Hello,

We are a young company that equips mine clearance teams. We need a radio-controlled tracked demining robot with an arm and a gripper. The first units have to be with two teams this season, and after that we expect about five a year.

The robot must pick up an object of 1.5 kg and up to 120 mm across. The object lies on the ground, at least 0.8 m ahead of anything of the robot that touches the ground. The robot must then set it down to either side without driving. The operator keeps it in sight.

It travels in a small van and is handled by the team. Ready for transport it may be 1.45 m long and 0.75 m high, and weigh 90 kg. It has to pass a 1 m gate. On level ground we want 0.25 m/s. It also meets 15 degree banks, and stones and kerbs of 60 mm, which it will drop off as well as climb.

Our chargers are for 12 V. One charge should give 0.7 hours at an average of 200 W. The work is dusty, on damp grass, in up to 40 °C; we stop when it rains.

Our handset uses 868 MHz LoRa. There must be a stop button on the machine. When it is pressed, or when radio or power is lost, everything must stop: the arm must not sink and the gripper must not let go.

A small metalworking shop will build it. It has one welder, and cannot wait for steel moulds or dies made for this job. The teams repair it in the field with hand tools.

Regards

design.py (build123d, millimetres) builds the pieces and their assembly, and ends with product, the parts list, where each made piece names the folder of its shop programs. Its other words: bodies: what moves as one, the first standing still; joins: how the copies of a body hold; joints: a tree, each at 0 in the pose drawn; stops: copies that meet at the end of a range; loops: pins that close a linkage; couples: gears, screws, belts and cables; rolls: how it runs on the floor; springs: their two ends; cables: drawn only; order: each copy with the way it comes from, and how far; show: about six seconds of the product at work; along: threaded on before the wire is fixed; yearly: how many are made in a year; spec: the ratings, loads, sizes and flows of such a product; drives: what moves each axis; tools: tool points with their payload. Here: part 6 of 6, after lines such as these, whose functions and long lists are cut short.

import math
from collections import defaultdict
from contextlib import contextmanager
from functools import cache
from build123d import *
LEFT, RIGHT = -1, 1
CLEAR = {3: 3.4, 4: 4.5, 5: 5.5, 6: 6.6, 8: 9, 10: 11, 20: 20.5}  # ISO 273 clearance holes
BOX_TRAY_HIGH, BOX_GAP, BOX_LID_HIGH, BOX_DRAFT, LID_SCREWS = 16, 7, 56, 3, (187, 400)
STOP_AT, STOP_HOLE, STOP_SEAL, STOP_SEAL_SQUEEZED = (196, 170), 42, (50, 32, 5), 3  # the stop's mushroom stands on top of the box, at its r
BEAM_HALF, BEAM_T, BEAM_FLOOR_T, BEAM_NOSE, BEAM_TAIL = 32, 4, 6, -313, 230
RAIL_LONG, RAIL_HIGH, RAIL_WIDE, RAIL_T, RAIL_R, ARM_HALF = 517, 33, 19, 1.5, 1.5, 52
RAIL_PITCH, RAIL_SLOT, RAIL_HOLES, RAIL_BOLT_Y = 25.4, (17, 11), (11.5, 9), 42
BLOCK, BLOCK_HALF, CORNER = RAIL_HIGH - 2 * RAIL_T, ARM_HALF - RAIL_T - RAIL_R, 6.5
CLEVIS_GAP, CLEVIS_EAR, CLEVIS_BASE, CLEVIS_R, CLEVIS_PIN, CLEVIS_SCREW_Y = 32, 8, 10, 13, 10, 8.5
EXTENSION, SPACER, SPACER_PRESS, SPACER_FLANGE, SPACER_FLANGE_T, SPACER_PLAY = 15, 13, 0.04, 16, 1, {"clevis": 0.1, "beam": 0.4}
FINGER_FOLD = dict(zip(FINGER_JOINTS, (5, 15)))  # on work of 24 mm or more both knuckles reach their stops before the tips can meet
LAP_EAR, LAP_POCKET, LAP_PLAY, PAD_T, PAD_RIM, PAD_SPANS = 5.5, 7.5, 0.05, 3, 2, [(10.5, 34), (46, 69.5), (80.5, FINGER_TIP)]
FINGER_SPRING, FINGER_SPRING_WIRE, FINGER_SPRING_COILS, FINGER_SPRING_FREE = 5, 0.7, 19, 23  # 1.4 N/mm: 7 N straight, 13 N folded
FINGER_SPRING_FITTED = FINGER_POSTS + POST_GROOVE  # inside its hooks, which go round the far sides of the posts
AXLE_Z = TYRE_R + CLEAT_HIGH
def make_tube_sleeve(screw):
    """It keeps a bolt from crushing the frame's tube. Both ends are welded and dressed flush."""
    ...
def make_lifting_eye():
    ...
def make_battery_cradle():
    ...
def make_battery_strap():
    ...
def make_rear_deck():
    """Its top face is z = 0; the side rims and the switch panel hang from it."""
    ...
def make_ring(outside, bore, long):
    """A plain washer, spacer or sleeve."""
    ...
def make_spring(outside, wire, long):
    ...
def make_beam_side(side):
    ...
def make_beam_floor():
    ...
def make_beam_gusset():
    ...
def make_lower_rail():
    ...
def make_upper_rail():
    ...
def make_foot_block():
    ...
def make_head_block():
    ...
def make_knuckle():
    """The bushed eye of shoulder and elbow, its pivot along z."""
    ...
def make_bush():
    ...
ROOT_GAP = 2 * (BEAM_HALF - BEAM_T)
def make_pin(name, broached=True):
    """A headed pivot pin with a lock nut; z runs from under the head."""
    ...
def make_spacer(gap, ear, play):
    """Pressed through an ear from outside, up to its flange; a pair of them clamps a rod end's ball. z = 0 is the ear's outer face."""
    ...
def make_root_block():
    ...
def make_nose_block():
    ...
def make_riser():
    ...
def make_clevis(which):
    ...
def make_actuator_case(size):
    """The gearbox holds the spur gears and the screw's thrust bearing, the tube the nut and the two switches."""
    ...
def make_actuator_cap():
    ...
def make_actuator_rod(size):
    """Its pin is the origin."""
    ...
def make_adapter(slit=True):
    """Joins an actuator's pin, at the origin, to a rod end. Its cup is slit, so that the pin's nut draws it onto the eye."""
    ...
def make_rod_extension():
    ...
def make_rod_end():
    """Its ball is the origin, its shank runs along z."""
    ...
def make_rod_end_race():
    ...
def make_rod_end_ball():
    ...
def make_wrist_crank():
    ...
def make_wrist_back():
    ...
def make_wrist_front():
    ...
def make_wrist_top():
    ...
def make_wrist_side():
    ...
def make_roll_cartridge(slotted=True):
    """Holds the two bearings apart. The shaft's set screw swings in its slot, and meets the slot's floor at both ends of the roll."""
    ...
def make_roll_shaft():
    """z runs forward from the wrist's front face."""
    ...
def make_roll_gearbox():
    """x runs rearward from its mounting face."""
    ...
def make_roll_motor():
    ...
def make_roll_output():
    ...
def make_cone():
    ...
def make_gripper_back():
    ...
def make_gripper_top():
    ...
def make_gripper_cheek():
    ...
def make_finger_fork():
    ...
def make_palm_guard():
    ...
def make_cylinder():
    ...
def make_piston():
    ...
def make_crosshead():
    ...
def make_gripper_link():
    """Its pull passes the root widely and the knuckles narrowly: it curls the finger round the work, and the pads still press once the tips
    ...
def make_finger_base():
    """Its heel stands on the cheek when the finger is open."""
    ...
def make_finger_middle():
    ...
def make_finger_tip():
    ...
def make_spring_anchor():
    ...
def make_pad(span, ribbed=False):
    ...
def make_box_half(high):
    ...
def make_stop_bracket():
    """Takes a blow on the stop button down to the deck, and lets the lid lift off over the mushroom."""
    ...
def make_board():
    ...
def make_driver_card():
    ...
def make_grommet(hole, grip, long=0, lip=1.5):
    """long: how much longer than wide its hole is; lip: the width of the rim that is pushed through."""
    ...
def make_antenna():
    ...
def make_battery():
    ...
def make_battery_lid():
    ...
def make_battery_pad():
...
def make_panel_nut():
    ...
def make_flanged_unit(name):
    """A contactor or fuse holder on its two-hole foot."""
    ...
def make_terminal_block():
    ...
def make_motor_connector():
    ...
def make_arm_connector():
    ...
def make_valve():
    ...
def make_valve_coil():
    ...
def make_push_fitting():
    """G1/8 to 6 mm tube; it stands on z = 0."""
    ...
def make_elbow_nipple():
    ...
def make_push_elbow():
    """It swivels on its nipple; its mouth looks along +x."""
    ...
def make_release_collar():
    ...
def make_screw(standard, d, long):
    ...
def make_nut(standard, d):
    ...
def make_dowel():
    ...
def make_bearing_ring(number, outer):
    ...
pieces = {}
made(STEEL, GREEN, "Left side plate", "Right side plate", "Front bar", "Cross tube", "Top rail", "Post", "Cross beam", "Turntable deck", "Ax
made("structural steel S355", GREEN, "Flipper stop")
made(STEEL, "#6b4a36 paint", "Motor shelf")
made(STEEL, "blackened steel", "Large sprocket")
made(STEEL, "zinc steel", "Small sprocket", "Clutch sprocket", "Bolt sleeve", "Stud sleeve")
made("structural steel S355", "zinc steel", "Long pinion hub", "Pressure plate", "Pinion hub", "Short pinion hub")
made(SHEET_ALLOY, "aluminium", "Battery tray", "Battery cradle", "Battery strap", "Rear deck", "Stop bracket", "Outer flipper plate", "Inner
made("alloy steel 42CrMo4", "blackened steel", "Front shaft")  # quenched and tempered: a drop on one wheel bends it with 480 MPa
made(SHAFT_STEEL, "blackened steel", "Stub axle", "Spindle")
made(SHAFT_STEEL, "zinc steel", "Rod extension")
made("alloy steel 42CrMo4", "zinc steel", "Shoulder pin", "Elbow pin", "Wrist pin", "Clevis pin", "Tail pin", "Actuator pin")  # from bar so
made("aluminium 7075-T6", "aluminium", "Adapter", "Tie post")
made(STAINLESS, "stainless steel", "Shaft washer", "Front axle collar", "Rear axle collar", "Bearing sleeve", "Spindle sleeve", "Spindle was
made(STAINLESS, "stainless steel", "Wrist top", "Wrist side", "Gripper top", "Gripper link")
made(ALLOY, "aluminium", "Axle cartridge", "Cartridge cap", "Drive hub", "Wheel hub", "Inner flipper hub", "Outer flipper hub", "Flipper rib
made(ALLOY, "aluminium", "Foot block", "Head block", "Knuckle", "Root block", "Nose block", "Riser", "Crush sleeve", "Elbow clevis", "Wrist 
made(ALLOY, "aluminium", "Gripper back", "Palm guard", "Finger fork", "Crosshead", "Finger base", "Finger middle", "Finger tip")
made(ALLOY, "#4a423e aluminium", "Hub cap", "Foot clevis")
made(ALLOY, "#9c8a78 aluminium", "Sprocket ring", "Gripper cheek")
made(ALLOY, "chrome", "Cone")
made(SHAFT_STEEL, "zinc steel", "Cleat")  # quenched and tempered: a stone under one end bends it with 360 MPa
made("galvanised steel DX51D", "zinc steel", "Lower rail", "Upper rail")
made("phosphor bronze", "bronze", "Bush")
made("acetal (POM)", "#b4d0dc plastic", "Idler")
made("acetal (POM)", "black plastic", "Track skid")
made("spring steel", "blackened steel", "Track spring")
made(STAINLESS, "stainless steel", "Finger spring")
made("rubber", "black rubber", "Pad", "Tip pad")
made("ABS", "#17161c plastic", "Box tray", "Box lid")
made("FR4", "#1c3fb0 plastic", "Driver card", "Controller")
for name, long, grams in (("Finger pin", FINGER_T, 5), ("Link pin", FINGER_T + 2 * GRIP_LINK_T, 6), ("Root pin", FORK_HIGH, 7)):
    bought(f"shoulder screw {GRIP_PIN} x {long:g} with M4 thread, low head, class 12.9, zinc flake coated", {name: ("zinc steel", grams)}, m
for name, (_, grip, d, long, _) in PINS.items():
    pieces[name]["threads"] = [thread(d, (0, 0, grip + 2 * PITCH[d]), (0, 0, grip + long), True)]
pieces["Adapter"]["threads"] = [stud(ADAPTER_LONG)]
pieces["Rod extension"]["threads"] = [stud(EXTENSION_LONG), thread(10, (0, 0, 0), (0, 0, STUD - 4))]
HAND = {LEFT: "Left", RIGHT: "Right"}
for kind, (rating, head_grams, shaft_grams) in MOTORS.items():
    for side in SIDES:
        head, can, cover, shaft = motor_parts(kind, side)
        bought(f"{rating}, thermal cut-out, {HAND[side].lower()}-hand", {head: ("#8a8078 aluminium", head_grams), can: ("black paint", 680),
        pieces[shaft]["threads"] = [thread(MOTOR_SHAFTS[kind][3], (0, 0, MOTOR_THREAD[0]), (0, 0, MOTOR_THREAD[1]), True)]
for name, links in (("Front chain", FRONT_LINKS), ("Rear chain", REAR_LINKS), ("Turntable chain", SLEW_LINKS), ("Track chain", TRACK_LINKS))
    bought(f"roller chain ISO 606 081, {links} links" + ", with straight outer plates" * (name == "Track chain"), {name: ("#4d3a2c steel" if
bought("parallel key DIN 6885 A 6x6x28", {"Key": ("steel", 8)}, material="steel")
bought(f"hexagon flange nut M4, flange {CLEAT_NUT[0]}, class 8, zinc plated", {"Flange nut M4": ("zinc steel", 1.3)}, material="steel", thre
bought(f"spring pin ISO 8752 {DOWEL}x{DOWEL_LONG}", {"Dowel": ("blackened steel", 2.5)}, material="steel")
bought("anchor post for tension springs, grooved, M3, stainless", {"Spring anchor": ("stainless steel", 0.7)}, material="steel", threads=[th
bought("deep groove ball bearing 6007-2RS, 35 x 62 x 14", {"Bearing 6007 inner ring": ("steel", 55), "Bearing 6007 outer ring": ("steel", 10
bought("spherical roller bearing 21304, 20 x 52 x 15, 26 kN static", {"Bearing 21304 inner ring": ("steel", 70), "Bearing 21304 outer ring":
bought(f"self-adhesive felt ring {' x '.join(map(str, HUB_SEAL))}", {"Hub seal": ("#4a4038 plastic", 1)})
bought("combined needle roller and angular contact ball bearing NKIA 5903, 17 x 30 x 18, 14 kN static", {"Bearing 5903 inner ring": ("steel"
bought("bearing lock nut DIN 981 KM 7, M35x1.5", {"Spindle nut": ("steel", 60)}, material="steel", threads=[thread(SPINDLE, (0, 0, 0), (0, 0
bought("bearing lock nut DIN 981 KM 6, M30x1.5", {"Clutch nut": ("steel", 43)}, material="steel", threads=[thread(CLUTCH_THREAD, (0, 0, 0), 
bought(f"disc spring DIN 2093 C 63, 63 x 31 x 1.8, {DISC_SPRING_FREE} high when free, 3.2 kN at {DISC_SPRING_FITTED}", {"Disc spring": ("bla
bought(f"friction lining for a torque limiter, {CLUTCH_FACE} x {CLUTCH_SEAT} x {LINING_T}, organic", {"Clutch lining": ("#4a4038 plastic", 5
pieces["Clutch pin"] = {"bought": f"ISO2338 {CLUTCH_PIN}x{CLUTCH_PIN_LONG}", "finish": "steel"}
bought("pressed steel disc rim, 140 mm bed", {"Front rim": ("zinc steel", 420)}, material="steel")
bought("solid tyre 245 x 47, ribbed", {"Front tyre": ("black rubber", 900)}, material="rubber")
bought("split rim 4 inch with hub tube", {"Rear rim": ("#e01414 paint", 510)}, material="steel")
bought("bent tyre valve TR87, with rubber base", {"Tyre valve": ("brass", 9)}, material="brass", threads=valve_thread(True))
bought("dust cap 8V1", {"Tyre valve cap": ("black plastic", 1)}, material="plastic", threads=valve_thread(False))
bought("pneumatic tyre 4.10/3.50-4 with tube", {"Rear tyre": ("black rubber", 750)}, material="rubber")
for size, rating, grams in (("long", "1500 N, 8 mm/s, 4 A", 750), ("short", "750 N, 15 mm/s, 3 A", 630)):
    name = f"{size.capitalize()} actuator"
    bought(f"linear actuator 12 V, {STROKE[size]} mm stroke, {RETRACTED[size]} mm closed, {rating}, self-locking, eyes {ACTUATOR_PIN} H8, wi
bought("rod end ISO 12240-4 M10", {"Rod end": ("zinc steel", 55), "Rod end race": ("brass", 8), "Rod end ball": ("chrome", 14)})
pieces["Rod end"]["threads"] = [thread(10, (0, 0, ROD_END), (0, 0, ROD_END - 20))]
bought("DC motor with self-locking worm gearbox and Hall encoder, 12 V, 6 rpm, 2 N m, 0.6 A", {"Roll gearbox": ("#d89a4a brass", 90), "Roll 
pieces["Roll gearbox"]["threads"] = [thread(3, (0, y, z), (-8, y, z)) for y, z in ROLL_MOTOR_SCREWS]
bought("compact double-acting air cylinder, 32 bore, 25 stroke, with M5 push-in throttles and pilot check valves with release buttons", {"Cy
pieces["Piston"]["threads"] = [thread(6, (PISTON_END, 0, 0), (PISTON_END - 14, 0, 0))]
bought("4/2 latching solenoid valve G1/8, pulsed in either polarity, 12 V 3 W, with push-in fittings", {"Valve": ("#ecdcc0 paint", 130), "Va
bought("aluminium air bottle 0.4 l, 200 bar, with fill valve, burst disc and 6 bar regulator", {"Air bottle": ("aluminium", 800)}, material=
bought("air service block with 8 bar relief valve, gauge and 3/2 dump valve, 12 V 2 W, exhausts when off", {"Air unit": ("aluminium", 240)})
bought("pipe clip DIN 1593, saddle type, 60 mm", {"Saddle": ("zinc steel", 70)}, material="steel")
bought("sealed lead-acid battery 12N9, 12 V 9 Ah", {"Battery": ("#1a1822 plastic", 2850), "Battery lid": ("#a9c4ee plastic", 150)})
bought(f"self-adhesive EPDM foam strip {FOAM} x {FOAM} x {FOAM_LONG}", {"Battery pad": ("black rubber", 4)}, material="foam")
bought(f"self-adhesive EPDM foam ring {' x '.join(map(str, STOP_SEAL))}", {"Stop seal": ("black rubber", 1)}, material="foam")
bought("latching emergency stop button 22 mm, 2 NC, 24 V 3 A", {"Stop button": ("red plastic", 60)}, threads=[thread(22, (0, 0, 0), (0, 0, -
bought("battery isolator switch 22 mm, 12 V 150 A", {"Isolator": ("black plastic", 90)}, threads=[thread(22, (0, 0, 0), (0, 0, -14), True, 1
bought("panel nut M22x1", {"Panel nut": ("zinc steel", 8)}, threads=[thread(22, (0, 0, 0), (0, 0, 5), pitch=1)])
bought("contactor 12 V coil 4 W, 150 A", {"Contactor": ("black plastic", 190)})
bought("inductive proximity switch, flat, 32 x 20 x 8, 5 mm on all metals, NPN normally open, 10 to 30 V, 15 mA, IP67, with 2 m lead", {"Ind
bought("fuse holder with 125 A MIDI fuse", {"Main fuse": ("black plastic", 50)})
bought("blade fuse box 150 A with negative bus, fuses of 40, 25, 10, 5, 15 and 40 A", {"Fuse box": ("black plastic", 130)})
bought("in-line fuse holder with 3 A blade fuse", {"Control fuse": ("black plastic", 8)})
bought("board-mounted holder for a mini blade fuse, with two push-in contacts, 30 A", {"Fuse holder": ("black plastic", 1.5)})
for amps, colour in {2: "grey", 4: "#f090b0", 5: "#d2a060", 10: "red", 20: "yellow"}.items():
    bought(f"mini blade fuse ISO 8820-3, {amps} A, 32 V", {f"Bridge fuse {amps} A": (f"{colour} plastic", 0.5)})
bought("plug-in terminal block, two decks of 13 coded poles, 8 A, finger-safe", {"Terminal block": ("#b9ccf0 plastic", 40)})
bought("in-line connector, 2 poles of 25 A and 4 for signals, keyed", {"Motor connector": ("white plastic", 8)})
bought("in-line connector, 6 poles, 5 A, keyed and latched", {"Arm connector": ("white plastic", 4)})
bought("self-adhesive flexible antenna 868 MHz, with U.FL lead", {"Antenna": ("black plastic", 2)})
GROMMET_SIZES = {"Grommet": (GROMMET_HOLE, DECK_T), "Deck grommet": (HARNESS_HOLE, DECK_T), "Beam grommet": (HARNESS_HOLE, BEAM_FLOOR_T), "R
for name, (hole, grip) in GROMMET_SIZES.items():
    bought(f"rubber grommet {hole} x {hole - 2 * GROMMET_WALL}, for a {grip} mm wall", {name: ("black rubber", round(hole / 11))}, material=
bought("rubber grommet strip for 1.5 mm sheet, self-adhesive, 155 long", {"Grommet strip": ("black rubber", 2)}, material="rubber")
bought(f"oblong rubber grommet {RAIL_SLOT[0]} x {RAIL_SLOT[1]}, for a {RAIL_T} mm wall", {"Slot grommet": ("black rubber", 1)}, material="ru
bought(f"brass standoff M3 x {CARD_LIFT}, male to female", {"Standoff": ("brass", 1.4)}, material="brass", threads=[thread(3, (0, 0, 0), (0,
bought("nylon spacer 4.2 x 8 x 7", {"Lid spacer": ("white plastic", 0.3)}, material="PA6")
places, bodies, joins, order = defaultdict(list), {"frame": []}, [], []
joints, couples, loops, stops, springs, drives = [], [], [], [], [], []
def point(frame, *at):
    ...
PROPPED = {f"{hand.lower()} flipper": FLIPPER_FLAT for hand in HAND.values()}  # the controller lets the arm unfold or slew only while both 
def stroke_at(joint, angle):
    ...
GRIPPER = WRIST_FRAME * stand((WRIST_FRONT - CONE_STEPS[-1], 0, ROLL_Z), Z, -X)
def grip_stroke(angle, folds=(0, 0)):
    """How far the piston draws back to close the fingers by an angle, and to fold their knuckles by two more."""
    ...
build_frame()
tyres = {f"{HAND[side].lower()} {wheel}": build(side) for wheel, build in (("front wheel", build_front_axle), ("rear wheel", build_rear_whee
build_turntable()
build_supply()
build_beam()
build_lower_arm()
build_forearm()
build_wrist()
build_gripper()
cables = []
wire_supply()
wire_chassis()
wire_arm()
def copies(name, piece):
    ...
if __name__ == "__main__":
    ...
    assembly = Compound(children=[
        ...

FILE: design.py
        *copies("Lifting eye", make_lifting_eye()),  # Lifting eye
        *copies("Stud sleeve", make_tube_sleeve(8)),  # Stud sleeve
        *copies("Hex bolt M8x40", make_screw("ISO4017", 8, 40)),  # Hex bolt M8x40
        *copies("Fuse box", make_flanged_unit("Fuse box")),  # Fuse box
        *copies("Cap screw M5x16", make_screw("ISO4762", 5, 16)),  # Cap screw M5x16
        *copies("Main fuse", make_flanged_unit("Main fuse")),  # Main fuse
        *copies("Battery pad", make_battery_pad()),  # Battery pad
        *copies("Bolt sleeve", make_tube_sleeve(6)),  # Bolt sleeve
        *copies("Battery cradle", make_battery_cradle()),  # Battery cradle
        *copies("Battery", make_battery()),  # Battery
        *copies("Battery lid", make_battery_lid()),  # Battery lid
        *copies("Battery strap", make_battery_strap()),  # Battery strap
        *copies("Hex bolt M6x40", make_screw("ISO4017", 6, 40)),  # Hex bolt M6x40
        *copies("Rear deck", make_rear_deck()),  # Rear deck
        *copies("Stop bracket", make_stop_bracket()),  # Stop bracket
        *copies("Stop seal", make_ring(*STOP_SEAL)),  # Stop seal
        *copies("Stop button", make_panel_switch(mushroom=True)),  # Stop button
        *copies("Panel nut", make_panel_nut()),  # Panel nut
        *copies("Isolator", make_panel_switch(mushroom=False)),  # Isolator
        *copies("Contactor", make_flanged_unit("Contactor")),  # Contactor
        *copies("Box tray", make_box_half(BOX_TRAY_HIGH)),  # Box tray
        *copies("Grommet", make_grommet(*GROMMET_SIZES["Grommet"])),  # Grommet
        *copies("Standoff", make_standoff()),  # Standoff
        *copies("Nut M3", make_nut("ISO4032", 3)),  # Nut M3
        *copies("Driver card", make_driver_card()),  # Driver card
        *copies("Fuse holder", make_fuse_holder()),  # Fuse holder
        *copies("Bridge fuse 20 A", make_bridge_fuse()),  # Bridge fuse 20 A
        *copies("Bridge fuse 10 A", make_bridge_fuse()),  # Bridge fuse 10 A
        *copies("Bridge fuse 5 A", make_bridge_fuse()),  # Bridge fuse 5 A
        *copies("Bridge fuse 4 A", make_bridge_fuse()),  # Bridge fuse 4 A
        *copies("Bridge fuse 2 A", make_bridge_fuse()),  # Bridge fuse 2 A
        *copies("Controller", make_board()),  # Controller
        *copies("Cap screw M3x5", make_screw("ISO4762", 3, 5)),  # Cap screw M3x5
        *copies("Lid spacer", make_ring(8, 4.2, BOX_GAP)),  # Lid spacer
        *copies("Box lid", make_box_half(BOX_LID_HIGH)),  # Box lid
        *copies("Antenna", make_antenna()),  # Antenna
        *copies("Button screw M4x20", make_screw("ISO7380", 4, 20)),  # Button screw M4x20
        *copies("Lock nut M4", make_nut("ISO10511", 4)),  # Lock nut M4
        *copies("Beam floor", make_beam_floor()),  # Beam floor
        *copies("Left beam side", make_beam_side(LEFT)),  # Left beam side
        *copies("Right beam side", make_beam_side(RIGHT)),  # Right beam side
        *copies("Beam gusset", make_beam_gusset()),  # Beam gusset
        *copies("Tail spacer", make_spacer(ROOT_GAP, BEAM_T, SPACER_PLAY["beam"])),  # Tail spacer
        *copies("Beam grommet", make_grommet(*GROMMET_SIZES["Beam grommet"])),  # Beam grommet
        *copies("Cap screw M6x35", make_screw("ISO4762", 6, 35)),  # Cap screw M6x35
        *copies("Cap screw M8x40", make_screw("ISO4762", 8, 40)),  # Cap screw M8x40
        *copies("Terminal block", make_terminal_block()),  # Terminal block
        *copies("Cap screw M4x12", make_screw("ISO4762", 4, 12)),  # Cap screw M4x12
        *copies("Valve", make_valve()),  # Valve
        *copies("Valve coil", make_valve_coil()),  # Valve coil
        *copies("Push fitting", make_push_fitting()),  # Push fitting
        *copies("Push elbow", make_push_elbow()),  # Push elbow
        *copies("Elbow nipple", make_elbow_nipple()),  # Elbow nipple
        *copies("Release collar", make_release_collar()),  # Release collar
        *copies("Cap screw M4x22", make_screw("ISO4762", 4, 22)),  # Cap screw M4x22
        *copies("Foot block", make_foot_block()),  # Foot block
        *copies("Ball spacer", make_spacer(CLEVIS_GAP, CLEVIS_EAR, SPACER_PLAY["clevis"])),  # Ball spacer
        *copies("Knuckle", make_knuckle()),  # Knuckle
        *copies("Bush", make_bush()),  # Bush
        *copies("Dowel", make_dowel()),  # Dowel
        *copies("Long actuator case", make_actuator_case("long")),  # Long actuator case
        *copies("Long actuator cap", make_actuator_cap()),  # Long actuator cap
        *copies("Long actuator rod", make_actuator_rod("long")),  # Long actuator rod
        *copies("Adapter", make_adapter()),  # Adapter
        *copies("Actuator pin", make_pin("Actuator pin")),  # Actuator pin
        *copies("Thin nut M10", make_nut("ISO4035", 10)),  # Thin nut M10
        *copies("Rod end", make_rod_end()),  # Rod end
        *copies("Rod end race", make_rod_end_race()),  # Rod end race
        *copies("Rod end ball", make_rod_end_ball()),  # Rod end ball
        *copies("Rod extension", make_rod_extension()),  # Rod extension
        *copies("Clevis pin", make_pin("Clevis pin")),  # Clevis pin
        *copies("Foot clevis", make_clevis("foot")),  # Foot clevis
        *copies("Cap screw M8x30", make_screw("ISO4762", 8, 30)),  # Cap screw M8x30
        *copies("Head block", make_head_block()),  # Head block
        *copies("Lower rail", make_lower_rail()),  # Lower rail
        *copies("Rail grommet", make_grommet(*GROMMET_SIZES["Rail grommet"])),  # Rail grommet
        *copies("Slot grommet", make_grommet(RAIL_SLOT[1], RAIL_T, RAIL_SLOT[0] - RAIL_SLOT[1])),  # Slot grommet
        *copies("Shoulder pin", make_pin("Shoulder pin")),  # Shoulder pin
        *copies("Tail pin", make_pin("Tail pin")),  # Tail pin
        *copies("Root block", make_root_block()),  # Root block
        *copies("Elbow clevis", make_clevis("elbow")),  # Elbow clevis
        *copies("Nose block", make_nose_block()),  # Nose block
        *copies("Upper rail", make_upper_rail()),  # Upper rail
        *copies("Crush sleeve", make_ring(12, CLEAR[6], BLOCK)),  # Crush sleeve
        *copies("Riser", make_riser()),  # Riser
        *copies("Hex bolt M6x60", make_screw("ISO4017", 6, 60)),  # Hex bolt M6x60
        *copies("Wrist clevis", make_clevis("wrist")),  # Wrist clevis
        *copies("Cap screw M8x25", make_screw("ISO4762", 8, 25)),  # Cap screw M8x25
        *copies("Elbow pin", make_pin("Elbow pin")),  # Elbow pin
        *copies("Wrist front", make_wrist_front()),  # Wrist front
        *copies("Roll cartridge", make_roll_cartridge()),  # Roll cartridge
        *copies("Bearing 6902 inner ring", make_bearing_ring(6902, outer=False)),  # Bearing 6902 inner ring
        *copies("Bearing 6902 outer ring", make_bearing_ring(6902, outer=True)),  # Bearing 6902 outer ring
        *copies("Cap screw M3x10", make_screw("ISO4762", 3, 10)),  # Cap screw M3x10
        *copies("Roll shaft", make_roll_shaft()),  # Roll shaft
        *copies("Roll gearbox", make_roll_gearbox()),  # Roll gearbox
        *copies("Roll motor", make_roll_motor()),  # Roll motor
        *copies("Roll output", make_roll_output()),  # Roll output

        *copies("Set screw M5x16", make_screw("ISO4026", 5, 16)),  # Set screw M5x16
        *copies("Wrist back", make_wrist_back()),  # Wrist back
        *copies("Wrist crank", make_wrist_crank()),  # Wrist crank
        *copies("Cap screw M4x20", make_screw("ISO4762", 4, 20)),  # Cap screw M4x20
        *copies("Wrist side", make_wrist_side()),  # Wrist side
        *copies("Button screw M4x8", make_screw("ISO7380", 4, 8)),  # Button screw M4x8
        *copies("Wrist top", make_wrist_top()),  # Wrist top
        *copies("Button screw M4x10", make_screw("ISO7380", 4, 10)),  # Button screw M4x10
        *copies("Cap screw M3x16", make_screw("ISO4762", 3, 16)),  # Cap screw M3x16
        *copies("Wrist pin", make_pin("Wrist pin")),  # Wrist pin
        *copies("Short actuator case", make_actuator_case("short")),  # Short actuator case
        *copies("Short actuator cap", make_actuator_cap()),  # Short actuator cap
        *copies("Short actuator rod", make_actuator_rod("short")),  # Short actuator rod
        *copies("Gripper back", make_gripper_back()),  # Gripper back
        *copies("Gripper cheek", make_gripper_cheek()),  # Gripper cheek
        *copies("Finger fork", make_finger_fork()),  # Finger fork
        *copies("Button screw M3x16", make_screw("ISO7380", 3, 16)),  # Button screw M3x16
        *copies("Cone", make_cone()),  # Cone
        *copies("Cylinder", make_cylinder()),  # Cylinder
        *copies("Piston", make_piston()),  # Piston
        *copies("Cap screw M4x55", make_screw("ISO4762", 4, 55)),  # Cap screw M4x55
        *copies("Crosshead", make_crosshead()),  # Crosshead
        *copies("Button screw M6x16", make_screw("ISO7380", 6, 16)),  # Button screw M6x16
        *copies("Finger base", make_finger_base()),  # Finger base
        *copies("Finger middle", make_finger_middle()),  # Finger middle
        *copies("Finger pin", make_pin("Finger pin")),  # Finger pin
        *copies("Spring anchor", make_spring_anchor()),  # Spring anchor
        *copies("Finger spring", make_spring(FINGER_SPRING, FINGER_SPRING_WIRE, FINGER_SPRING_FITTED)),  # Finger spring
        *copies("Finger tip", make_finger_tip()),  # Finger tip
        *copies("Button screw M3x5", make_screw("ISO7380", 3, 5)),  # Button screw M3x5
        *copies("Pad", make_pad(PAD_SPANS[0])),  # Pad
        *copies("Tip pad", make_pad(PAD_SPANS[2], ribbed=True)),  # Tip pad
        *copies("Root pin", make_pin("Root pin")),  # Root pin
        *copies("Gripper link", make_gripper_link()),  # Gripper link
        *copies("Link pin", make_pin("Link pin")),  # Link pin
        *copies("Gripper top", make_gripper_top()),  # Gripper top
        *copies("Button screw M3x8", make_screw("ISO7380", 3, 8)),  # Button screw M3x8
        *copies("Palm guard", make_palm_guard()),  # Palm guard
        *copies("Cap screw M5x35", make_screw("ISO4762", 5, 35)),  # Cap screw M5x35
        *copies("Control fuse", make_control_fuse()),  # Control fuse
        *copies("Motor connector", make_motor_connector()),  # Motor connector
        *copies("Arm connector", make_arm_connector()),  # Arm connector
    ])


def reach(shoulder, elbow, wrist):
    return {f"{joint} stroke": stroke_at(joint, angle) for joint, angle in (("shoulder", shoulder), ("elbow", elbow), ("wrist", wrist))}


def both(joint, value):
    return {f"{hand.lower()} {joint}": value for hand in HAND.values()}


def grasp(angle):
    """The fingers close by an angle, and fold round the work up to their stops."""
    first, second = FINGER_FOLD.values()
    return {"grip": grip_stroke(angle, (first, second)), **both("finger middle", first), **both("fingertip", second)}


product = {
    "name": "Tracked demining robot",
    "yearly": 5,
    "pieces": pieces,
    "bodies": bodies,
    "joins": joins,
    "joints": joints,
    "stops": stops,
    "loops": loops,
    "couples": couples,
    "springs": springs,
    "drives": drives,
    "tools": [{"on": "Crosshead-1", "at": point(GRIPPER, 190, 0, 0), "payload_kg": 1.5}],
    "rolls": {"along": [-1, 0, 0], "wheels": [[wheel, tyre] for wheel, tyre in tyres.items() if "rear" in wheel]},
    "cables": cables,
    "order": order,
    "show": [
        {"move": {"roll": 300, **both("front wheel", round(math.degrees(300 / AXLE_Z)))}, "seconds": 1},
        {"move": PROPPED, "seconds": 1},
        {"move": reach(20, 25, 20), "seconds": 0.7},
        {"move": {"slew": 8, "wrist roll": 60, **reach(62, 20, 2)}, "seconds": 1.4},
        {"move": grasp(18), "seconds": 0.6},
        {"move": {"slew": -35, "wrist roll": 0, **reach(40, 52, 36)}, "seconds": 1.5},
    ],
    "spec": {
        "grams": 70000,
        "size": [1280, 892, 671],
        "volts": 12,
        "watts": 200,
        "run_hours": 0.7,  # at this rate the batteries give two thirds of their 216 Wh
    },
}
